**Two-axis servo solar tracker, bench size**

**Who needs it and why**
- We service solar plants and build our own field and training kit. Technicians need a small working tracker to learn sun-following and to try controller settings before touching a full-size one.
- Ten a year.

**What it must do**
- Carry a miniature panel with light sensors, 50 g together, stuck on with foam tape. Flat face: at least 40 × 33 mm.
- On a level board, face the sun from the horizon to 51° high. For a higher sun the board may be leaned until the upright axis points at the celestial pole; the panel then needs 23.5° of tilt to each side.
- Swing 160° about the upright axis.
- Point within 10° of the sun.
- Park the panel within 10° of straight down, away from dust.
- Each axis gives, and its structure bears, 0.18 N m when something snags.

**What it must fit**
- Our boards: four 2.5 mm screws on a 36 mm square.
- Our controller, standing beside it: servo pulses, three-pin headers at 2.54 mm pitch, 5 V supply limited to 2 A.
- Without panel and loose leads, it turns inside a 150 mm circle and stays under 70 mm high.
- At most 60 g without panel.

**Where it works**
- Outdoors on dry, calm days. Up to 55 °C behind the panel.

**Cost and making**
- Parts and material under €20, controller excluded.
- Our workshop does small-batch 3D printing. It has one desktop filament printer and a bench drill, and one technician for a day a month.
- A worn drive must be replaceable with a screwdriver.

## Design

The payload is light: 50 g is 0.49 N. What shapes this tracker is the room for two drives, the tilt range and the leads that have to cross both joints.

I start with the drives. A standard-size servo weighs about 40 g, so two would break the 60 g limit alone. A 9 g micro servo gives 0.18 N m stalled at about 5 V, exactly what the brief asks, and draws up to 1 A, so two just fit the 2 A supply. I count on 0.06 N m as lasting torque. It also brings its own lead, plug, horn and screws, which suits the €20 aim.

**Two servos under 70 mm**

The obvious layout stands the pan servo in the base with the fork on top. From the case bottom to the outer face of its horn is 31.9 mm. Add a 3 mm fork floor, then 19 mm for the plate's lower corner to swing past, and the tilt axis is 54 mm up. The plate's upper edge reaches 26.8 mm further: about 80 mm, too high.

So I turn the pan servo upside down. Its horn lies in the base, and the yoke sits over the case like a cap. The tilt axis can then lie in front of the servo, 29 mm from the pan axis and 32 mm above the board. The highest point of the swing is 58.8 mm. The base is only 5.4 mm high.

The tilt servo could sit in one arm of the fork, where its lead would not cross the tilt joint. But 18.5 mm of servo would stand out beside that arm, while the space behind the panel stayed empty. I put it on the plate's back, between the arms, with its shaft on the tilt axis. The price is a lead that moves with the plate.

The torques are now known. At the tilt axis the payload's lever, taken at the plate's face, is about 11 mm: 0.49 N × 11 mm is 0.005 N m, or about 0.007 with the plate and servo. With the board leaned, the pan servo feels 0.49 N at 41 mm plus about 0.17 N of tilting unit at 35 mm, together 0.026 N m. Both are well inside 0.06. The pan servo's own plain bearings carry the head; a separate bearing ring would add cost for a very small load.

**How high the panel looks**

The yoke's cross bar stands 16.8 mm from the tilt axis. The servo's long end reaches 17 mm and its ears 21.6 mm, so the case comes down onto the bar as the panel looks up. At 51° the gap is just under 0.5 mm, with a 0.4 mm chamfer on the bar's edge. Looking straight up would need arms about 7 mm longer. The sideways push that turns the pan servo back would then fall from 0.18/0.029 = 6.2 N to 5 N, and the near arm would bend more. The brief allows a leaned board for a high sun, so I keep the short arms.

Downwards, the plate's lower edge is 15.5 mm from the axis and passes the front wall when the panel faces the ground. The controller stops at 1° short of straight down. It must keep to both limits, or the servo stalls on the yoke.

**Holding the shafts**

Each horn stays with the link below. The pan horn lies in a 1.8 mm deep pocket in the base, with 0.1 mm of play a side. At stall its arm presses with 0.18/0.0152 = 12 N near its end. A 2 × 8 mm tapping screw from a well in the underside goes 4.4 mm into the shaft's 5 mm hole.

The tilt horn lies flush in a 1.6 mm recess in the near arm. The recess walls take the torque; cyanoacrylate run in round the rim fills the play. At the far arm a bought 3 mm grooved pin is pressed into a lug on the plate and runs in a 3.2 mm drilled hole. The lug stays 0.5 mm clear of the arm, so the horn alone locates the plate sideways.

The near arm can therefore get the whole sideways push. It is 3.2 mm thick and 11 mm high, but the recess weakens it to a section modulus of about 12 mm³ at the horn's tip: 6.2 N × 15.2 mm / 12 mm³ is about 8 MPa. A snag at the plate's upper edge, 7 N at 25 mm, bends the arm over its height: (180 + 7 × 15.2) / 61 is about 5 MPa. That is low for PETG, which bears some 45 MPa cool and less when warm, as long as the layers run along the arm.

The pan servo's rear ear takes a tapping screw. At the front, the lead needs 1.5 mm to pass while the case slides in, which would leave 0.2 mm of wall beside a pilot hole. There I use an M2 screw through a 3 mm shelf, with its nut in the lead's slot. The slot is 4.1 mm wide, so it keeps the 4 mm nut from turning, and at 9.6 mm high it lets the plug out on edge. A 5 N lift at the panel loads this screw with 5 × 61/28 = 11 N, taken about the rear ear.

**Leads across two joints**

A slip ring is needless for half a turn; free loops do it. Three printed channels, 3.5 mm wide for a 3.6 mm ribbon, grip the leads and keep pulls off the servos. One lies inside the yoke's front wall, out of the plate's way. One crosses the plate's back past the far arm. One is a clip on the yoke's far wall, close to the pan axis, so that its loop moves little. I estimate that the tilt lead needs 225 mm of its 250 at the end of the pan travel, so the headers must stand close to the base.

**Printing ten a year**

At thirty prints a year no mould pays, and the workshop has a printer. PLA softens near 55 °C, so I choose PETG. The base prints on its underside with the horn pocket open upward. The yoke prints on its roof, which puts the layers along the arms. The plate prints on its panel face with the lugs up. Holes that lie sideways come out oval, so those are drilled in a jig.

**Putting it together**

I drive both servos to mid-travel first. The pan lead's plug goes out through the slot, the servo into the yoke from below, then the two ear screws. The yoke is lowered onto the horn in the base and screwed from underneath. On the plate, the pin is pressed in and the servo screwed to its lugs. The plate enters the fork 3 mm to the far side and slides home, so that pin and shaft enter together; 3.7 mm is free there. The tilt horn, its screw and the glue follow, then the leads.

To change the tilt servo, its horn screw comes out and the plate slides off; the glued horn stays and fits the next servo. For the pan servo the base must come off the board.

**Check against the brief**

- Payload of 50 g: met on torque, 0.007 and 0.026 N m against 0.06. Play in the plastic bearings will be felt first and is to be tested.
- Flat face: met, about 46 × 37 mm against 40 × 33.
- Horizon to 51°, and 23.5° each side when leaned: met by the geometry. At 51° only about 1.5° is left before the case touches the bar, less than the gear backlash, so that limit is to be tested on each tracker. If the case touches, the bar's chamfer must grow. It never looks straight up from a level board.
- Swing of 160°: the layout allows 180°; that each servo turns so far on the controller's pulses is to be tested. The tilt range and parking need 140° in the same way. If 1 to 2 ms is too little, the controller must send a wider range of pulses.
- Within 10° of the sun: to be tested. I expect 3 to 5° of gear backlash.
- Parking: met by the layout, 1° from straight down, or 6° with the most backlash I expect, against 10°. With the power off only gear friction holds it, and there is no brake; the payload pulls with 0.49 N × 3.5 mm = 0.002 N m, so its hold is to be tested.
- 0.18 N m: the yoke's arm bears it, at about 8 MPa. That the servos give it isn't shown: their nominal stall torque equals it, with no margin, and must be measured at 5 V. If it falls short, a stronger servo is needed. At a pan end stop a hand can still break the servo's shaft or gears; I estimate about 12 N, to be tested.
- Board: met, four 3 mm holes on a 36 mm square for the 2.5 mm screws.
- Supply: open. Both servos stalled take the full 2 A. Their stall current is to be measured; above 1 A each, the controller must move one axis at a time.
- Headers: met within about 4 cm of the base; further off, the tilt lead needs an extension.
- Size: met, 127 mm circle against 150, and 58.8 mm high against 70.
- Mass: met by estimate, 44 g against 60. The first one is to be weighed.
- 55 °C: PETG, which softens near 80 °C, is chosen for it; servos and glue are to be tested. Nothing is sealed, so it stays dry-weather kit.
- Screwdriver service: met by the layout.
- Ten a year: thirty small prints and some drilling; the hours are to be tested.
- €20: not costed; parts and filament must be priced before release. Micro servos, their own horns and screws, and printed channels serve it.

design.py (build123d, millimetres) builds the pieces and their assembly, and ends with product, the parts list, where each made piece names the folder of its shop programs. Its other words: bodies: what moves as one, the first standing still; joins: how the copies of a body hold; joints: a tree, each at 0 in the pose drawn; cables: drawn only; order: each copy with the way it comes from, and how far; show: about six seconds of the product at work; stands: false if it is held, hung or bolted down; mounted: what a wall, door or bench holds; carries: the load of its use; yearly: how many are made in a year; spec: the ratings, loads, sizes and flows of such a product; drives: what moves each axis; tools: tool points with their payload.

FILE: design.py
"""Two-axis solar tracker: three printed parts on two 9 g micro servos.

Both servo cases move, and each horn stays with the link below. The plate takes a miniature panel and its light sensors,
which are its payload and no part of it.

On a level board the cross bar lets the panel look 51 degrees high at most. For a higher sun the board is leaned until the pan axis
points at the celestial pole: the pan then follows the hours, and 23.5 degrees of tilt to each side of slope 90 follow the seasons.
"""

from math import cos, isclose, radians, sin, tan

from build123d import *


PAN_OFF_CENTRE, PAN_TRAVEL = 34, 180  # at mid-travel the yoke lies along the base's long slot
PLATE_SLOPE = 58.5  # against the level; at 90 the panel faces the horizon
SLOPE_LEAST, SLOPE_MOST = 39, 179  # the controller's limits, short of where servo or plate meet the yoke, so that the servo never stalls there

# Printed fits and edges; seats lie on whole layers
FIT, HORN_FIT = 0.3, 0.1  # a side: a servo slides in, a horn is pushed in
LEAD_IN, BED_CHAMFER, EDGE_R = 0.3, 0.4, 0.8
PILOT_D, DRILL_POINT = 1.6, 118  # for a 2 mm tapping screw
M2_CLEAR = 2.4

# Screws
SCREW_D, M2_POINT = 2, 0.2
PAN_HEAD_D, PAN_HEAD_H = 4, 1.6  # ISO 7045 M2
NUT_FLATS, NUT_H = 4, 1.6  # ISO 4032 M2
TAPPING_HEAD_D, TAPPING_POINT, TAPPING_TIP_D = 3.8, 1.6, 0.4
CROSS_L, CROSS_W, CROSS_DEPTH = 2.2, 0.5, 1
SHORT_SCREW_L, LONG_SCREW_L = 5, 8  # the tapping screws that come with a servo, one short and two long
FRONT_SCREW_L = 8

# Micro servo, SG90 size: the shaft is z, the case bottom z = 0, the long end +x
SERVO_L, SERVO_W, SERVO_H, SERVO_R = 23, 12.2, 22.8, 0.6
SERVO_MID = 5.5  # from the shaft to the middle of the case
SERVO_SHORT = SERVO_MID - SERVO_L / 2
EAR_SPAN, EAR_T, EAR_Z = 32.2, 2.5, 16
EAR_PITCH, EAR_HOLE, EAR_SLIT = 28, 2.2, 1.1
EAR_XS = (SERVO_MID - EAR_PITCH / 2, SERVO_MID + EAR_PITCH / 2)
TURRET_D, TURRET_Z, RIM_W, RIM_H = 11.8, 27, 0.5, 0.3
LOBE_X, LOBE_D, GEAR_PIN_D = 6.1, 5.4, 1.2  # the turret's lobe over the gear pin
COVER_SEAM_Z, SEAM = 5.3, 0.2
MARK_D, MARK_DEPTH, MARK_X, MARK_PITCH = 2.4, 0.1, 13.5, 6.5  # ejector marks on the gear case and the ears
CASE_SCREW_D, CASE_CROSS_L, CASE_NOTCH, CASE_NOTCH_H = 2.2, 1.5, 2.8, 1
LEAD_Z, LEAD_DEPTH, WIRE_D, WIRE_PLAY = 4.6, 1.5, 1.2, 0.2
LEAD_W = 3 * WIRE_D
SPLINE_D, SPLINE_ROOT, SPLINE_TEETH, SPLINE_Z = 4.8, 4.4, 20, 30
GEAR_D, GEAR_ROOM, GEAR_T, GEAR_PLAY = 9.6, 10, 2.8, 0.05  # output gear in the turret
SHAFT_PILOT_DEPTH = 5  # a plain moulded hole, in which the horn's screw cuts its thread

# Single-arm horn: the outer face is z = 0, the hub lies below it
HORN_HUB_D, HORN_ROOT_W, HORN_TIP_D, HORN_ARM = 7.4, 6.6, 4.8, 15.2
HORN_H, HORN_T, HORN_SOCKET = 4.4, 1.6, 2.5
HORN_WELL_D, HORN_WELL, HORN_BORE = 4.7, 0.8, 2.2
HORN_HOLES, HORN_HOLE_D, HORN_HOLE_X, HORN_HOLE_PITCH = 5, 1, 5.6, 2.5
HORN_FACE = SPLINE_Z - HORN_SOCKET + HORN_H  # above the servo's bottom

# Servo plug with the JR key, for a 0.1 inch pin header
PLUG_L, PLUG_W, PLUG_T, PLUG_KEY = 14, 7.9, 2.7, 0.7
HEADER_PITCH, HEADER_HOLE, HEADER_DEPTH = 2.54, 1, 6

# Channel that holds a flat lead: its sides squeeze the ribbon's edges, and two lips keep it in
CHANNEL_W, CHANNEL_DEPTH = LEAD_W - 0.1, 1.6
CHANNEL_SIDE, CHANNEL_LIP = 0.9, 0.4

# Base: the long slot is x
BASE_W, BASE_T, BASE_R = 43, 3, 3
BASE_PITCH, BASE_HOLE, BASE_SINK = 36, 3, 4.5
BOSS_D, BOSS_Z, BOSS_R = 38, 5.4, 1.2
POCKET_Z = 3.6  # a single-arm horn lies in the slot on +x
SPARE_ARM, SHORT_SLOT_L, SHORT_SLOT_W = 13.8, 18.5, 4  # slots for the other arms of a cross horn
PAN_SCREW_Z, PAN_SCREW_WELL = 1.9, 4.4  # the head lies inside the underside
SPIGOT_D, SPIGOT_TOP_D, SPIGOT_H = 4.4, 4.2, 0.7  # a layer short of the horn's well, so that the horn seats on the floor

# Yoke: the pan axis is z, the arms point to -x, the horn's arm is on -y
BOX_FRONT, BOX_BACK, BOX_W, BOX_R = -12.2, 23.2, 16.2, 1.2
YOKE_BOTTOM, YOKE_TOP = 13.5, 37.5
BAR_T, GUSSET, GUSSET_R, CORNER_R = 4.7, 4, 3, 1.5
ARM_H, ARM_T, ARM_PAST, TIP_R = 11, 3.2, 6.8, 5  # the tips end ARM_PAST beyond the tilt axis
NEAR_Y, FAR_Y = -18.7, 20.1  # the arms' outer faces
TILT_X, TILT_Z = -29, YOKE_TOP - ARM_H / 2
RECESS, HUB_HOLE = HORN_T, 7.6  # the horn lies flush, and its hub is located by the drilled hole
SLOT_W, SLOT_TOP = NUT_FLATS + 0.1, YOKE_TOP - 5.4  # the slot passes the plug on edge, and keeps the front ear's nut from turning
PAN_SERVO_Z = POCKET_Z + HORN_FACE  # the upturned servo's bottom
EAR_SEAT_Z, ROOF_GAP, PAN_PILOT_DEPTH = PAN_SERVO_Z - EAR_Z, 0.4, 8  # the ears seat before the case meets the roof
NUT_Z, NUT_SEAT_HOLE = EAR_SEAT_Z + 3, 2.2  # the shelf between the front ear and its nut
LEAD_PASS = 1.5  # between shelf and case, for the lead while the servo goes in
PAN_CHANNEL_X, PAN_CHANNEL_Z = BOX_FRONT + CHANNEL_DEPTH, 18.5  # floor and lower end of the pan lead's channel
OUTLET_W = 7  # below the channel, where the lead turns to the far side
CLIP_X, CLIP_W, CLIP_H = 10, 7, 7  # the tilt lead's clip on the box's far wall

# Panel plate: the tilt axis is y, the panel face looks along +z, the upper edge is +x
PLATE_LOW, PLATE_HIGH, PLATE_NEAR, PLATE_FAR = -15.5, 22.4, -16.5, 31
PLATE_BACK, PLATE_T, PLATE_R = 7.5, 3, 1.5
PLATE_FACE = PLATE_BACK + PLATE_T
LIP, LIP_BEVEL, LIP_SET_BACK = 3, 2, 2
PAD_Z = SERVO_W / 2 + FIT
TILT_SERVO_Y = NEAR_Y + RECESS - HORN_T + HORN_FACE  # the tilt servo's bottom
LUG_LOW, LUG_T, LUG_TIP, LUG_R = -10.6, 6, -5.1, 2.5  # the upper lug ends at PLATE_HIGH
LUG_BACK = TILT_SERVO_Y - EAR_Z - EAR_T
PIVOT_D, PIVOT_L = 3, 8  # ISO 8745 grooved pin: ridged half in the lug, plain half in the arm
PIVOT_RIDGES_D, PIVOT_RIDGE_R = 3.2, 0.4
PIVOT_RUNNING = 3.2  # drilled in the arm; the lug is drilled to the pin's size
PIVOT_LUG_W, PIVOT_LUG_T, END_PLAY = 10, 5, 0.5
PIVOT_LUG_Y = FAR_Y + END_PLAY
GROOVE_X, GROOVE_END, GROOVE_MOUTH = -11.5, 22, 6  # the tilt lead's channel, from the servo's bottom to beyond the far arm
SIDE_STEP = PIVOT_L - PIVOT_LUG_T  # the plate goes in so far to the side, then slides home

STANDING = (Align.CENTER, Align.CENTER, Align.MIN)
HANGING = (Align.CENTER, Align.CENTER, Align.MAX)


def across(y):
    """The plane square to the tilt axis at y: its x and y are the piece's x and z, and it looks toward -y."""
    return Plane.XZ.offset(-y)


def horn_outline(grow=0.0, arm=HORN_ARM):
    """Round hub, and a narrower arm that tapers along +x."""
    neck, tip = HORN_ROOT_W / 2 + grow, HORN_TIP_D / 2 + grow
    lean = (neck - tip) / arm
    rise = (1 - lean**2) ** 0.5
    with BuildSketch() as outline:
        with BuildLine():
            root = Line((neck * lean, neck * rise), (neck * lean, -neck * rise))
            end = ThreePointArc((arm + tip * lean, -tip * rise), (arm + tip, 0), (arm + tip * lean, tip * rise))
            Line(root @ 1, end @ 0)
            Line(end @ 1, root @ 0)
        make_face()
        Circle(HORN_HUB_D / 2 + grow)
    return outline.sketch


def channel_outline():
    """The section of a lead's channel: the floor lies on x, the mouth looks along +y."""
    side, lip = CHANNEL_W / 2, CHANNEL_W / 2 - CHANNEL_LIP
    half = [(side, 0), (side, CHANNEL_SIDE), (lip, CHANNEL_SIDE + CHANNEL_LIP), (lip, CHANNEL_DEPTH)]
    with BuildSketch() as outline:
        Polygon(*half, *[(-x, y) for x, y in reversed(half)], align=None)
    return outline.sketch


def spline_outline():
    """The serration of the servo's shaft."""
    half_tooth = 180 / SPLINE_TEETH
    corners = [Vector((SPLINE_ROOT if k % 2 else SPLINE_D) / 2, 0).rotate(Axis.Z, k * half_tooth) for k in range(2 * SPLINE_TEETH)]
    with BuildSketch() as outline:
        Polygon(*corners, align=None)
    return outline.sketch


def turret_outline(shrink=0.0):
    with BuildSketch() as outline:
        Circle(TURRET_D / 2 - shrink)
        with Locations((LOBE_X / 2, 0)):
            SlotCenterToCenter(LOBE_X, LOBE_D - 2 * shrink)
    return outline.sketch


def make_base():
    with BuildPart() as base:
        with BuildSketch():
            RectangleRounded(BASE_W, BASE_W, BASE_R)
        extrude(amount=BASE_T)
        fillet(base.edges().group_by(Axis.Z)[-1], EDGE_R)
        chamfer(base.edges().group_by(Axis.Z)[0], BED_CHAMFER)
        Cylinder(BOSS_D / 2, BOSS_Z, align=STANDING)
        fillet(base.edges().group_by(Axis.Z)[-1], BOSS_R)
        # cross pocket that keeps the horn from turning
        with BuildSketch(Plane.XY.offset(POCKET_Z)):
            add(horn_outline(HORN_FIT))
            add(horn_outline(HORN_FIT, SPARE_ARM), rotation=180)
            SlotOverall(SHORT_SLOT_L, SHORT_SLOT_W, rotation=90)
        extrude(amount=BOSS_Z - POCKET_Z, mode=Mode.SUBTRACT)
        chamfer(base.faces().sort_by(Axis.Z)[-1].inner_wires()[0].edges(), LEAD_IN)
        # spigot in the horn's well, and the seat of the screw from below
        with Locations((0, 0, POCKET_Z)):
            Cone(SPIGOT_D / 2, SPIGOT_TOP_D / 2, SPIGOT_H, align=STANDING)
        with Locations(Plane.XY.reverse()):
            CounterBoreHole(M2_CLEAR / 2, PAN_SCREW_WELL / 2, PAN_SCREW_Z)
        # holes for screwing it to a board
        with Locations((0, 0, BASE_T)), GridLocations(BASE_PITCH, BASE_PITCH, 2, 2):
            CounterSinkHole(BASE_HOLE / 2, BASE_SINK / 2, counter_sink_angle=90)
    return base.part


def make_yoke():
    side, bar_back, tip = BOX_W / 2, BOX_FRONT + BAR_T, TILT_X - ARM_PAST
    pocket_l, pocket_w = SERVO_L + 2 * FIT, SERVO_W + 2 * FIT
    with BuildPart() as yoke:
        # fork with its cross bar and gussets, first as a full block
        with BuildSketch(Plane.XY.offset(YOKE_TOP)) as fork:
            Polygon((tip, NEAR_Y), (bar_back, NEAR_Y), (bar_back, -side - GUSSET), (bar_back + GUSSET, -side),
                    (bar_back + GUSSET, side), (bar_back, side + GUSSET), (bar_back, FAR_Y), (tip, FAR_Y), align=None)
            rows = fork.vertices().group_by(Axis.Y)
            fillet([row.sort_by(Axis.X)[-1] for row in (rows[0], rows[-1])], CORNER_R)
            fillet([corner for corner in fork.vertices() if isclose(abs(corner.Y), side + GUSSET)], GUSSET_R)
        extrude(amount=-ARM_H)
        fillet(yoke.edges().filter_by(Axis.Y).group_by(Axis.X)[0], TIP_R)
        # servo box
        with BuildSketch(Plane.XY.offset(YOKE_BOTTOM)):
            with Locations(((BOX_FRONT + BOX_BACK) / 2, 0)):
                RectangleRounded(BOX_BACK - BOX_FRONT, BOX_W, BOX_R)
        extrude(amount=YOKE_TOP - YOKE_BOTTOM)
        # rounded rims of the roof and of the arms' outer faces
        roof = yoke.faces().sort_by(Axis.Z)[-1].edges().filter_by_position(Axis.X, BOX_FRONT, BOX_BACK)
        cheeks = yoke.faces().filter_by(Plane.XZ).sort_by(Axis.Y)
        arms = (cheeks[0].edges() + cheeks[-1].edges()).filter_by_position(Axis.X, tip - 1, BOX_FRONT)
        fillet(roof + arms, EDGE_R)
        # gap between the arms
        with Locations((tip, NEAR_Y + ARM_T, YOKE_TOP - ARM_H)):
            Box(BOX_FRONT - tip, FAR_Y - NEAR_Y - 2 * ARM_T, ARM_H, align=Align.MIN, mode=Mode.SUBTRACT)
        # chamfer on the cross bar, where the tilt servo comes nearest
        with BuildSketch(across(FAR_Y - ARM_T)):
            with Locations((BOX_FRONT, YOKE_TOP)):
                Polygon((0, 0), (0, -BED_CHAMFER), (BED_CHAMFER, 0), align=None)
        extrude(amount=FAR_Y - NEAR_Y - 2 * ARM_T, mode=Mode.SUBTRACT)
        # pocket for the servo's case, and a longer one down from the seat of its ears
        with Locations((SERVO_MID, 0, YOKE_BOTTOM)):
            Box(pocket_l, pocket_w, PAN_SERVO_Z + ROOF_GAP - YOKE_BOTTOM, align=STANDING, mode=Mode.SUBTRACT)
            Box(EAR_SPAN + 2 * FIT, pocket_w, EAR_SEAT_Z - YOKE_BOTTOM, align=STANDING, mode=Mode.SUBTRACT)
        chamfer(yoke.faces().sort_by(Axis.Z)[0].inner_wires()[0].edges(), LEAD_IN)
        seats = yoke.edges().filter_by(Axis.Y).filter_by_position(Axis.Z, EAR_SEAT_Z - FIT, EAR_SEAT_Z + FIT)
        chamfer(seats.sort_by(Axis.X)[1:-1], LEAD_IN)
        # pilot of the rear ear's screw
        with Locations((EAR_XS[1], 0, EAR_SEAT_Z)):
            Cylinder(PILOT_D / 2, PAN_PILOT_DEPTH, align=STANDING, mode=Mode.SUBTRACT)
            with Locations((0, 0, PAN_PILOT_DEPTH)):
                Cone(PILOT_D / 2, 0, PILOT_D / 2 / tan(radians(DRILL_POINT / 2)), align=STANDING, mode=Mode.SUBTRACT)
        # slot in the front wall, through which the pan lead comes out
        with Locations((BOX_FRONT, -SLOT_W / 2, NUT_Z)):
            Box(-BOX_FRONT, SLOT_W, SLOT_TOP - NUT_Z, align=Align.MIN, mode=Mode.SUBTRACT)
        # the slot's floor is the shelf for the front ear's nut: the lead's pass leaves no wall there for a tapping screw
        with BuildSketch(Plane.XY.offset(YOKE_BOTTOM)):
            with Locations((SERVO_SHORT, 0)):
                Rectangle(2 * LEAD_PASS, SLOT_W)
            SlotCenterPoint((SERVO_SHORT, 0), (EAR_XS[0], 0), NUT_SEAT_HOLE)
        extrude(amount=NUT_Z - YOKE_BOTTOM, mode=Mode.SUBTRACT)
        # past the shelf the slot narrows to a channel, which holds the pan lead inside the wall, out of the plate's sweep
        with BuildSketch(Plane.YZ.offset(BOX_FRONT)):
            Polygon((-SLOT_W / 2, NUT_Z), (0, NUT_Z - SLOT_W / 2), (SLOT_W / 2, NUT_Z), align=None)
            with Locations((-SLOT_W / 2, YOKE_BOTTOM)):
                Rectangle(OUTLET_W, PAN_CHANNEL_Z - YOKE_BOTTOM, align=Align.MIN)
        extrude(amount=CHANNEL_DEPTH, mode=Mode.SUBTRACT)
        with BuildSketch(Plane.XY.offset(YOKE_BOTTOM)):
            with Locations((PAN_CHANNEL_X, 0)):
                add(channel_outline(), rotation=90)
        extrude(amount=NUT_Z - YOKE_BOTTOM, mode=Mode.SUBTRACT)
        # clip on the far wall, which holds the tilt lead between its two loops; its ramp prints without support
        with BuildSketch(Plane.YZ.offset(CLIP_X)):
            with Locations((side, YOKE_BOTTOM)):
                Polygon((0, 0), (CHANNEL_DEPTH, 0), (CHANNEL_DEPTH, CLIP_H), (0, CLIP_H + CHANNEL_DEPTH), align=None)
        extrude(amount=CLIP_W / 2, both=True)
        with BuildSketch(Plane.XY.offset(YOKE_BOTTOM)):
            with Locations((CLIP_X, side)):
                add(channel_outline())
        extrude(amount=CLIP_H + CHANNEL_DEPTH, mode=Mode.SUBTRACT)
        # horn recess and hub hole in the near arm
        with BuildSketch(across(NEAR_Y)):
            with Locations((TILT_X, TILT_Z)):
                add(horn_outline(HORN_FIT))
        extrude(amount=-RECESS, mode=Mode.SUBTRACT)
        chamfer(yoke.faces().sort_by(Axis.Y)[0].inner_wires()[0].edges(), LEAD_IN)
        with Locations(across(NEAR_Y + ARM_T)), Locations(Location((TILT_X, TILT_Z), (180, 0, 0))):
            CounterSinkHole(HUB_HOLE / 2, HUB_HOLE / 2 + LEAD_IN, ARM_T - RECESS, 90)
        # running hole of the pivot pin in the far arm
        with Locations(across(FAR_Y)), Locations(Location((TILT_X, TILT_Z), (180, 0, 0))):
            CounterSinkHole(PIVOT_RUNNING / 2, PIVOT_RUNNING / 2 + LEAD_IN, ARM_T, 90)
    return yoke.part


def make_panel_plate():
    lip_start, lip_edge = PLATE_NEAR + LIP_SET_BACK, PLATE_HIGH + LIP
    with BuildPart() as plate:
        with BuildSketch(Plane.XY.offset(PLATE_BACK)) as outline:
            Polygon((PLATE_LOW, PLATE_NEAR), (PLATE_HIGH, PLATE_NEAR), (PLATE_HIGH, lip_start), (lip_edge, lip_start),
                    (lip_edge, PLATE_FAR), (PLATE_LOW, PLATE_FAR), align=None)
            rows = outline.vertices().group_by(Axis.Y)
            fillet(rows[0] + rows[-1], PLATE_R)
        extrude(amount=PLATE_T)
        chamfer(plate.edges().group_by(Axis.Z)[-1], BED_CHAMFER)
        # bevel of the lip along the upper edge
        with BuildSketch(across(PLATE_FAR)):
            with Locations((lip_edge, PLATE_FACE)):
                Polygon((0, 0), (-LIP_BEVEL, 0), (0, -LIP_BEVEL), align=None)
        extrude(amount=PLATE_FAR - PLATE_NEAR, mode=Mode.SUBTRACT)
        # pad behind the servo, which lets the plate clear the arms' tips
        with Locations((LUG_LOW, LUG_BACK - LUG_T, PAD_Z)):
            Box(PLATE_HIGH - LUG_LOW, TILT_SERVO_Y - LUG_BACK + LUG_T, PLATE_BACK - PAD_Z, align=Align.MIN)
        # lugs for the servo's ears
        with BuildSketch(across(LUG_BACK)) as lugs:
            with Locations((LUG_LOW, LUG_TIP)):
                Rectangle(PLATE_HIGH - LUG_LOW, PAD_Z - LUG_TIP, align=Align.MIN)
            fillet(lugs.vertices().group_by(Axis.Y)[0], LUG_R)
            with Locations((SERVO_MID, 0)):
                Rectangle(SERVO_L + 2 * FIT, 2 * PAD_Z, mode=Mode.SUBTRACT)
        extrude(amount=LUG_T)
        tips = plate.edges().filter_by(Axis.Y).group_by(Axis.Z)[0].sort_by(Axis.X)
        chamfer(tips[1:-1], LEAD_IN)
        with Locations(across(LUG_BACK).reverse()), Locations(*[(x, 0) for x in EAR_XS]):
            Hole(PILOT_D / 2, LUG_T)
        # channel in the back, in which the tilt lead passes the far arm, with an open mouth at each end
        with BuildSketch(across(TILT_SERVO_Y)):
            with Locations((GROOVE_X, PLATE_BACK + CHANNEL_DEPTH)):
                add(channel_outline(), rotation=180)
        extrude(amount=TILT_SERVO_Y - GROOVE_END, mode=Mode.SUBTRACT)
        with Locations(*[(GROOVE_X, y, PAD_Z) for y in (TILT_SERVO_Y - GROOVE_MOUTH / 2, GROOVE_END + GROOVE_MOUTH / 2)]):
            Box(LEAD_W + 2 * FIT, GROOVE_MOUTH, PLATE_BACK + CHANNEL_DEPTH - PAD_Z, align=STANDING, mode=Mode.SUBTRACT)
        # pivot lug outside the far arm
        with BuildSketch(across(PIVOT_LUG_Y)):
            Circle(PIVOT_LUG_W / 2)
            Rectangle(PIVOT_LUG_W, PLATE_BACK, align=(Align.CENTER, Align.MIN))
        extrude(amount=-PIVOT_LUG_T)
        with Locations(across(PIVOT_LUG_Y + PIVOT_LUG_T).reverse()):
            CounterSinkHole(PIVOT_D / 2, PIVOT_D / 2 + LEAD_IN, PIVOT_LUG_T, 90)
    return plate.part


def make_servo_case():
    """Bought whole. It holds the motor, four spur stages of about 250:1, a 5 kOhm potentiometer and the amplifier board."""
    with BuildPart() as case:
        with BuildSketch():
            with Locations((SERVO_MID, 0)):
                RectangleRounded(SERVO_L, SERVO_W, SERVO_R)
        extrude(amount=SERVO_H)
        # seams between bottom cover, middle case and gear case
        with BuildSketch(Plane.XY.offset(COVER_SEAM_Z), Plane.XY.offset(EAR_Z - SEAM)):
            with Locations((SERVO_MID, 0)):
                Rectangle(SERVO_L, SERVO_W)
                RectangleRounded(SERVO_L - 2 * SEAM, SERVO_W - 2 * SEAM, SERVO_R, mode=Mode.SUBTRACT)
        extrude(amount=SEAM, mode=Mode.SUBTRACT)
        # slotted ears
        with BuildSketch(Plane.XY.offset(EAR_Z)):
            with Locations((SERVO_MID, 0)):
                RectangleRounded(EAR_SPAN, SERVO_W, SERVO_R)
                with GridLocations(EAR_PITCH, 0, 2, 1):
                    Circle(EAR_HOLE / 2, mode=Mode.SUBTRACT)
                with GridLocations(EAR_SPAN, 0, 2, 1):
                    Rectangle(EAR_SPAN - EAR_PITCH, EAR_SLIT, mode=Mode.SUBTRACT)
        extrude(amount=EAR_T)
        # gear turret with its rim, the shaft's collar and the end of the gear pin
        with BuildSketch(Plane.XY.offset(SERVO_H)):
            add(turret_outline())
        extrude(amount=TURRET_Z - SERVO_H)
        with BuildSketch(Plane.XY.offset(TURRET_Z)):
            add(turret_outline(RIM_W))
            Circle(SPLINE_D / 2 + 2 * RIM_W, mode=Mode.SUBTRACT)
            with Locations((LOBE_X, 0)):
                Circle(GEAR_PIN_D / 2, mode=Mode.SUBTRACT)
        extrude(amount=-RIM_H, mode=Mode.SUBTRACT)
        # ejector marks, two on the gear case and two on each ear
        with Locations((MARK_X, 0, SERVO_H), *[(x, 0, EAR_Z + EAR_T) for x in EAR_XS]), GridLocations(0, MARK_PITCH, 1, 2):
            Cylinder(MARK_D / 2, MARK_DEPTH, align=HANGING, mode=Mode.SUBTRACT)
        # room and plain bearing of the output gear
        with Locations((0, 0, SERVO_H - GEAR_PLAY)):
            Cylinder(GEAR_ROOM / 2, GEAR_T + 2 * GEAR_PLAY, align=STANDING, mode=Mode.SUBTRACT)
            Cylinder(SPLINE_D / 2 + GEAR_PLAY, SPLINE_Z - SERVO_H, align=STANDING, mode=Mode.SUBTRACT)
        # heads of the four case screws in the cover's corners
        with Locations((SERVO_MID, 0)), GridLocations(SERVO_L - CASE_NOTCH, SERVO_W - CASE_NOTCH, 2, 2):
            Box(CASE_NOTCH, CASE_NOTCH, CASE_NOTCH_H, align=STANDING, mode=Mode.SUBTRACT)
            Cylinder(CASE_SCREW_D / 2, CASE_NOTCH_H, align=STANDING)
            for turn in (0, 90):
                Box(CASE_CROSS_L, CROSS_W / 2, CROSS_DEPTH / 2, rotation=(0, 0, turn), align=STANDING, mode=Mode.SUBTRACT)
        # mouth of the lead
        with Locations((SERVO_SHORT, 0, LEAD_Z)):
            Box(2 * LEAD_DEPTH, LEAD_W + WIRE_PLAY, WIRE_D + WIRE_PLAY, mode=Mode.SUBTRACT)
    return case.part


def make_servo_output():
    with BuildPart() as output:
        with Locations((0, 0, SERVO_H)):
            Cylinder(GEAR_D / 2, GEAR_T, align=STANDING)
            Cylinder(SPLINE_D / 2, TURRET_Z - SERVO_H, align=STANDING)
        with BuildSketch(Plane.XY.offset(TURRET_Z)):
            add(spline_outline())
        extrude(amount=SPLINE_Z - TURRET_Z)
        with Locations((0, 0, SPLINE_Z)):
            Hole(PILOT_D / 2, SHAFT_PILOT_DEPTH)
    return output.part


def make_horn():
    with BuildPart() as horn:
        with BuildSketch():
            add(horn_outline())
            with Locations(*[(HORN_HOLE_X + k * HORN_HOLE_PITCH, 0) for k in range(HORN_HOLES)]):
                Circle(HORN_HOLE_D / 2, mode=Mode.SUBTRACT)
        extrude(amount=-HORN_T)
        Cylinder(HORN_HUB_D / 2, HORN_H, align=HANGING)
        fillet(horn.faces().sort_by(Axis.Z)[-1].outer_wire().edges(), LEAD_IN)
        chamfer(horn.edges().group_by(Axis.Z)[0], LEAD_IN)
        # serrated socket with a lead-in
        with BuildSketch(Plane.XY.offset(-HORN_H)):
            add(spline_outline())
        extrude(amount=HORN_SOCKET, mode=Mode.SUBTRACT)
        with Locations((0, 0, -HORN_H)):
            Cone(SPLINE_D / 2 + LEAD_IN, SPLINE_D / 2 - LEAD_IN, 2 * LEAD_IN, align=STANDING, mode=Mode.SUBTRACT)
        CounterBoreHole(HORN_BORE / 2, HORN_WELL_D / 2, HORN_WELL)
    return horn.part


def cross_head_screw(head_d, length, point, tip_d):
    """A pan head screw with a cross recess, which tapers to tip_d over the length of its point."""
    with BuildPart() as screw:
        Cylinder(head_d / 2, PAN_HEAD_H, align=STANDING)
        fillet(screw.edges().group_by(Axis.Z)[-1], PAN_HEAD_H / 2)
        Cylinder(SCREW_D / 2, length - point, align=HANGING)
        with Locations((0, 0, -length)):
            Cone(tip_d / 2, SCREW_D / 2, point, align=STANDING)
        with Locations((0, 0, PAN_HEAD_H)):
            for turn in (0, 90):
                Box(CROSS_L, CROSS_W, CROSS_DEPTH, rotation=(0, 0, turn), align=HANGING, mode=Mode.SUBTRACT)
    return screw.part


def make_tilt_horn_screw():
    return cross_head_screw(TAPPING_HEAD_D, SHORT_SCREW_L, TAPPING_POINT, TAPPING_TIP_D)


def make_pan_horn_screw():
    return cross_head_screw(TAPPING_HEAD_D, LONG_SCREW_L, TAPPING_POINT, TAPPING_TIP_D)


def make_ear_screw():
    return cross_head_screw(TAPPING_HEAD_D, LONG_SCREW_L, TAPPING_POINT, TAPPING_TIP_D)


def make_front_ear_screw():
    return cross_head_screw(PAN_HEAD_D, FRONT_SCREW_L, M2_POINT, SCREW_D - 2 * M2_POINT)


def make_front_ear_nut():
    with BuildPart() as nut:
        with BuildSketch():
            RegularPolygon(NUT_FLATS / 2, 6, major_radius=False)
            Circle(SCREW_D / 2, mode=Mode.SUBTRACT)
        extrude(amount=NUT_H)
    return nut.part


def make_pivot_pin():
    with BuildPart() as pin:
        Cylinder(PIVOT_D / 2, PIVOT_L, align=STANDING)
        chamfer(pin.edges().filter_by(GeomType.CIRCLE), LEAD_IN)
        # three ridges, thrown up by the grooves, bite into the lug; they are drawn parallel and without the grooves
        with BuildSketch(Plane.XY.offset(LEAD_IN)):
            with PolarLocations(PIVOT_RIDGES_D / 2 - PIVOT_RIDGE_R, 3):
                Circle(PIVOT_RIDGE_R)
        extrude(amount=PIVOT_L / 2 - LEAD_IN)
    return pin.part


def make_servo_plug():
    """The wires enter at x = 0, the header's pins at the far end."""
    with BuildPart() as plug:
        with BuildSketch(Plane.YZ) as section:
            Rectangle(PLUG_W, PLUG_T)
            chamfer(section.vertices().group_by(Axis.Y)[-1], PLUG_KEY)
        extrude(amount=PLUG_L)
        for x, size, depth in ((0, WIRE_D + WIRE_PLAY, LEAD_DEPTH), (PLUG_L, HEADER_HOLE, -HEADER_DEPTH)):
            with BuildSketch(Plane.YZ.offset(x)):
                with GridLocations(HEADER_PITCH, 0, 3, 1):
                    Rectangle(size, size)
            extrude(amount=depth, mode=Mode.SUBTRACT)
    return plug.part


# Places
ON_BASE = Rot(0, 0, PAN_OFF_CENTRE)
ON_PLATE = Pos(TILT_X, 0, TILT_Z) * Rot(0, -PLATE_SLOPE, 0)
PAN_CASE = Pos(0, 0, PAN_SERVO_Z) * Rot(180, 0, 0)
PAN_SHAFT = ON_BASE * PAN_CASE
TILT_CASE = ON_PLATE * Pos(0, TILT_SERVO_Y, 0) * Rot(90, 0, 0)
TILT_SHAFT = Pos(TILT_X, TILT_SERVO_Y, TILT_Z) * Rot(90, 0, 0)
PANEL_CENTRE = ON_PLATE * Pos((PLATE_LOW + PLATE_HIGH) / 2, (PLATE_NEAR + PLATE_FAR) / 2, PLATE_FACE)
PLUG_X, PLUG_YS = 15, (50, 40)  # the plugs lie beside the base
PAN_PLUG, TILT_PLUG = [Pos(PLUG_X, y, PLUG_T / 2) for y in PLUG_YS]

# Ways of the leads: body, a point or the two ends of a straight run, and the direction across the ribbon from brown to orange
# Points on the plate are in its own axes.
PAST_NUT_X, IN_WALL_X = EAR_XS[0] - NUT_FLATS / 2 / cos(radians(30)) - WIRE_D / 2, PAN_CHANNEL_X - WIRE_D / 2
IN_GROOVE_Z, IN_CLIP_Y = PLATE_BACK + CHANNEL_DEPTH - WIRE_D / 2, (BOX_W + WIRE_D) / 2
PAN_LEAD_WAY = [
    ("yoke", [(PAST_NUT_X, 0, 26), (PAST_NUT_X, 0, NUT_Z + NUT_H)], (0, -1, 0)),  # down the slot
    ("yoke", [(IN_WALL_X, 0, 20), (IN_WALL_X, 0, PAN_CHANNEL_Z)], (0, -1, 0)),  # held in the channel
    ("yoke", [(-14, 4, 13)], (-3, -4, -1)),  # out below the plate's sweep
    ("yoke", [(-17, 10, 11.5)], (-4, -2, -1)),  # over the boss to the far side
    ("base", [(-32, 23, 9)], (-2, -1, -1)),  # slack loop for the whole pan travel
    ("base", [(-35, 45, 2.5)], (-4, 1, -2)),
    ("base", [(-20, 58, 1.5)], (-1, 4, 0)),
    ("base", [(0, 52, 1.5)], (1, 3, 0)),
]
TILT_LEAD_WAY = [
    ("plate", [(GROOVE_X, 9, 4.7), (GROOVE_X, 9, 4.9)], (1, 0, 0)),  # to the plate's back
    ("plate", [(GROOVE_X, TILT_SERVO_Y, IN_GROOVE_Z), (GROOVE_X, GROOVE_END, IN_GROOVE_Z)], (1, 0, 0)),  # held in the channel
    ("plate", [(-12, 29, 2.5)], (3, -3, -3)),
    ("plate", [(-19.5, 28.5, -3)], (0, -4, 1)),
    ("plate", [(-26.5, 28.5, 0.5)], (4, -2, 3)),  # out beyond the plate's lower edge, outside the fork
    ("plate", [(-24.5, 35.5, 10.5)], (2, -1, 0)),
    ("plate", [(-20.5, 42.5, 11.5)], (2, -2, 3)),
    ("plate", [(-6, 43, 6)], (2, 0, 3)),  # past its far edge, across the line of the tilt axis
    ("yoke", [(-19, 38, 35.5)], (-1, 0, 4)),  # back behind the yoke
    ("yoke", [(6.5, 22.5, 39)], (-2, -3, 3)),
    ("yoke", [(13.5, 17, 37.5)], (-4, -3, 1)),
    ("yoke", [(CLIP_X, IN_CLIP_Y, YOKE_BOTTOM + CLIP_H + CHANNEL_DEPTH), (CLIP_X, IN_CLIP_Y, YOKE_BOTTOM)], (-1, 0, 0)),  # held in the clip
    ("yoke", [(9, 14, 8)], (-4, -1, 0)),
    ("base", [(-2, 29, 8.5)], (-4, -1, 0)),  # slack loop for the whole pan travel
    ("base", [(2, 40, 2)], (-1, 1, 0)),
]


def lead(body, case, way, plug):
    """The three wires of a flat lead: from the mouth of the servo's case on that body, along its way, into its plug."""
    rows = [(body, case, [(SERVO_SHORT + LEAD_DEPTH, 0, LEAD_Z), (SERVO_SHORT - WIRE_D / 2, 0, LEAD_Z)], (0, 1, 0), WIRE_D)]
    rows += [(on, ON_PLATE if on == "plate" else Location(), points, width_way, WIRE_D) for on, points, width_way in way]
    rows += [("base", plug, [(-LEAD_DEPTH, 0, 0), (LEAD_DEPTH, 0, 0)], (0, 1, 0), HEADER_PITCH)]
    runs = [[(place * Pos(point)).position for point in points] for _, place, points, _, _ in rows]
    wires = {side: [] for side in (-1, 0, 1)}
    for k, ((on, place, _, width_way, pitch), run) in enumerate(zip(rows, runs)):
        if len(run) == 2:
            heading = (run[1] - run[0]).normalized()
        else:
            heading = ((run[0] - runs[k - 1][-1]).normalized() + (runs[k + 1][0] - run[0]).normalized()).normalized()
        width = (place * Pos(width_way)).position - place.position
        width = (width - heading * width.dot(heading)).normalized() * pitch
        for side, through in wires.items():
            through += [[on, list(point + width * side), list(heading)] for point in run]
    return [{"d": WIRE_D, "finish": f"{colour} plastic", "through": through} for colour, through in zip(("brown", "red", "orange"), wires.values())]


if __name__ == "__main__":
    case, output, horn = make_servo_case(), make_servo_output(), make_horn()
    ear_screw, plug = make_ear_screw(), make_servo_plug()
    assembly = Compound(children=[
        ON_BASE * make_base(),  # Base-1
        Location() * make_yoke(),  # Yoke-1
        ON_PLATE * make_panel_plate(),  # Panel plate-1
        PAN_CASE * case,  # Servo case-1
        PAN_SHAFT * output,  # Servo output-1
        PAN_SHAFT * Pos(0, 0, HORN_FACE) * horn,  # Horn-1
        Pos(0, 0, PAN_SCREW_Z) * Rot(180, 0, 0) * make_pan_horn_screw(),  # Pan horn screw-1
        PAN_CASE * Pos(EAR_XS[1], 0, EAR_Z + EAR_T) * ear_screw,  # Ear screw-1
        PAN_CASE * Pos(EAR_XS[0], 0, EAR_Z + EAR_T) * make_front_ear_screw(),  # Front ear screw-1
        Pos(EAR_XS[0], 0, NUT_Z) * make_front_ear_nut(),  # Front ear nut-1
        PAN_PLUG * plug,  # Servo plug-1
        TILT_CASE * case,  # Servo case-2
        TILT_SHAFT * output,  # Servo output-2
        TILT_SHAFT * Pos(0, 0, HORN_FACE) * horn,  # Horn-2
        TILT_SHAFT * Pos(0, 0, HORN_FACE - HORN_WELL) * make_tilt_horn_screw(),  # Tilt horn screw-1
        *[TILT_CASE * Pos(x, 0, EAR_Z) * Rot(180, 0, 0) * ear_screw for x in EAR_XS],  # Ear screw
        ON_PLATE * Pos(0, PIVOT_LUG_Y + PIVOT_LUG_T, 0) * Rot(90, 0, 0) * make_pivot_pin(),  # Pivot pin-1
        TILT_PLUG * plug,  # Servo plug-2
    ])

FILAMENT, BLUE = "PETG", "#1257c4 plastic"  # PLA would soften behind a panel in the sun
SERVO = "SG90 micro servo 9 g, 4.8 to 6 V, 1 A stalled, 0.18 N m"
SERVO_DRIVE = {"rated": 0.06, "peak": 0.18, "speed": 600, "brake": False}  # peak at stall, rated a third of it; speed without load
PAYLOAD_KG = 0.05
HORIZON, HIGHEST = PLATE_SLOPE - 90, PLATE_SLOPE - SLOPE_LEAST
EAST, WEST = PAN_OFF_CENTRE + PAN_TRAVEL / 2, PAN_OFF_CENTRE - PAN_TRAVEL / 2

product = {
    "name": "Two-axis servo solar tracker",
    "yearly": 10,
    "pieces": {
        "Base": {"folder": "base", "material": FILAMENT, "finish": BLUE},
        "Yoke": {"folder": "yoke", "material": FILAMENT, "finish": BLUE},
        "Panel plate": {"folder": "panel_plate", "material": FILAMENT, "finish": BLUE},
        "Servo case": {"bought": SERVO, "material": "PC", "finish": "#0f2a78 plastic", "grams": 8.2},
        "Servo output": {"bought": SERVO, "material": "acetal (POM)", "finish": "white plastic", "grams": 0.3},
        # plugs, horns and tapping screws come with the servos, and are listed as pieces of their own
        "Servo plug": {"bought": "JR servo plug, 3 ways, 2.54 mm, 3 A", "material": "PA6", "finish": "black plastic", "grams": 0.5},
        "Horn": {"bought": "single-arm horn, 20 teeth", "material": "PA6", "finish": "white plastic", "grams": 0.3},
        "Pan horn screw": {"bought": f"TAPPING 2x{LONG_SCREW_L}"},
        "Tilt horn screw": {"bought": f"TAPPING 2x{SHORT_SCREW_L}"},
        "Ear screw": {"bought": f"TAPPING 2x{LONG_SCREW_L}"},
        "Front ear screw": {"bought": f"ISO7045 M2x{FRONT_SCREW_L}"},
        "Front ear nut": {"bought": "ISO4032 M2"},
        "Pivot pin": {"bought": f"grooved pin ISO 8745 {PIVOT_D} x {PIVOT_L}", "material": "stainless steel 303", "finish": "stainless steel", "grams": 0.4},
    },
    "bodies": {
        # the plugs lie loose on the bench, held by their leads, and are counted with the base
        "base": ["Base-1", "Horn-1", "Pan horn screw-1", "Servo output-1", "Servo plug-1", "Servo plug-2"],
        "yoke": ["Yoke-1", "Servo case-1", "Ear screw-1", "Front ear screw-1", "Front ear nut-1", "Servo output-2", "Horn-2", "Tilt horn screw-1"],
        "plate": ["Panel plate-1", "Servo case-2", "Ear screw-2", "Ear screw-3", "Pivot pin-1"],
    },
    "joins": [
        ["Pivot pin-1", "Panel plate-1", "press"],
        ["Horn-2", "Yoke-1", "glue"],  # the recess's walls take the torque; cyanoacrylate, run in round the rim, fills the play
    ],
    "joints": [
        {"name": "pan", "type": "hinge", "on": "base", "moves": "yoke", "at": [0, 0, BOSS_Z], "axis": [0, 0, 1], "range": [WEST, EAST]},
        {"name": "tilt", "type": "hinge", "on": "yoke", "moves": "plate", "at": [TILT_X, 0, TILT_Z], "axis": [0, 1, 0],
         "range": [PLATE_SLOPE - SLOPE_MOST, HIGHEST]},
    ],
    "drives": [
        {"joint": "pan", "by": ["Servo case-1", "Servo output-1"], **SERVO_DRIVE},
        {"joint": "tilt", "by": ["Servo case-2", "Servo output-2"], **SERVO_DRIVE},
    ],
    "tools": [{"on": "Panel plate-1", "at": list(PANEL_CENTRE.position), "payload_kg": PAYLOAD_KG}],
    "carries": [{"on": ["Panel plate-1"], "newtons": round(PAYLOAD_KG * 9.81, 1)}],
    # The controller (Arduino UNO Q with a breadboard) stands apart, so each lead ends at its plug.
    # Servo rail: 5 V from a separate supply, limited to 2 A, with 470 uF across it; its switch is the stop and cuts both drives
    # Logic rail: 3.3 V from the controller, some mA, for the two pulse outputs; the grounds are common.
    # Pan motor, 1 A stalled, and its potentiometer: the amplifier in Servo case-1, by the first lead and Servo plug-1.
    # Tilt motor, 1 A stalled, and its potentiometer: the amplifier in Servo case-2, by the second lead and Servo plug-2.
    # Each lead, 28 AWG for the 1 A stall: brown ground, red 5 V, orange a pulse of 1 to 2 ms every 20 ms. There is no brake or fan.
    # The payload brings its own wires to the controller; they go along the tilt lead's two loops, outside the sweep of both joints.
    "cables": lead("yoke", PAN_CASE, PAN_LEAD_WAY, PAN_PLUG) + lead("plate", TILT_CASE, TILT_LEAD_WAY, TILT_PLUG),
    "order": [
        {"put": ["Base-1"]},
        {"put": ["Horn-1"], "from": [0, 0, 1], "travel": 10},
        {"group": "pan unit", "steps": [
            {"put": ["Yoke-1"]},
            {"put": ["Servo case-1", "Servo output-1"], "from": [0, 0, -1], "travel": 30},  # its plug goes ahead, out through the slot
            {"put": ["Ear screw-1"], "from": [0, 0, -1], "travel": 20},
            {"put": ["Front ear nut-1"], "from": [-1, 0, 0], "travel": 10},
            {"put": ["Front ear screw-1"], "from": [0, 0, -1], "travel": 20},
        ]},
        {"put": ["@pan unit"], "from": [0, 0, 1], "travel": 15},
        {"put": ["Pan horn screw-1"], "from": [0, 0, -1], "travel": 15},
        {"group": "tilt unit", "steps": [
            {"put": ["Panel plate-1"]},
            {"put": ["Pivot pin-1"], "from": [0, 1, 0], "travel": 15},
            {"put": ["Servo case-2", "Servo output-2"], "from": [sin(radians(PLATE_SLOPE)), 0, -cos(radians(PLATE_SLOPE))], "travel": 20},
            {"put": ["Ear screw-2", "Ear screw-3"], "from": [0, 1, 0], "travel": 10},
        ]},
        {"put": ["@tilt unit"], "path": [[0, SIDE_STEP, 0], [-30, 0, 0]]},
        {"put": ["Horn-2"], "from": [0, -1, 0], "travel": 10},
        {"put": ["Tilt horn screw-1"], "from": [0, -1, 0], "travel": 10},
        # each plug is on its lead from the start; here the leads are laid out last
        {"put": ["Servo plug-1", "Servo plug-2"], "from": [0, 0, 1], "travel": 10},
    ],
    "show": [
        {"move": {"pan": EAST, "tilt": HORIZON}, "seconds": 1.4},
        {"move": {"pan": PAN_OFF_CENTRE, "tilt": HIGHEST}, "seconds": 1.8},
        {"move": {"pan": WEST, "tilt": HORIZON}, "seconds": 1.8},
        {"move": {"pan": 0, "tilt": 0}, "seconds": 1},
    ],
    # bare, it stands; a panel would tip it, so in use four screws, which are not part of it, hold the base to a board
    "stands": False,
    "mounted": ["Base-1"],
    "spec": {
        "grams": 44,  # an estimate: nobody has weighed it
        "volts": 5,
        "mates": [["Base-1", f"holes {BASE_PITCH}"]],
        "loads": [{"joint": joint, "newton_metres": SERVO_DRIVE["peak"]} for joint in ("pan", "tilt")],
    },
}
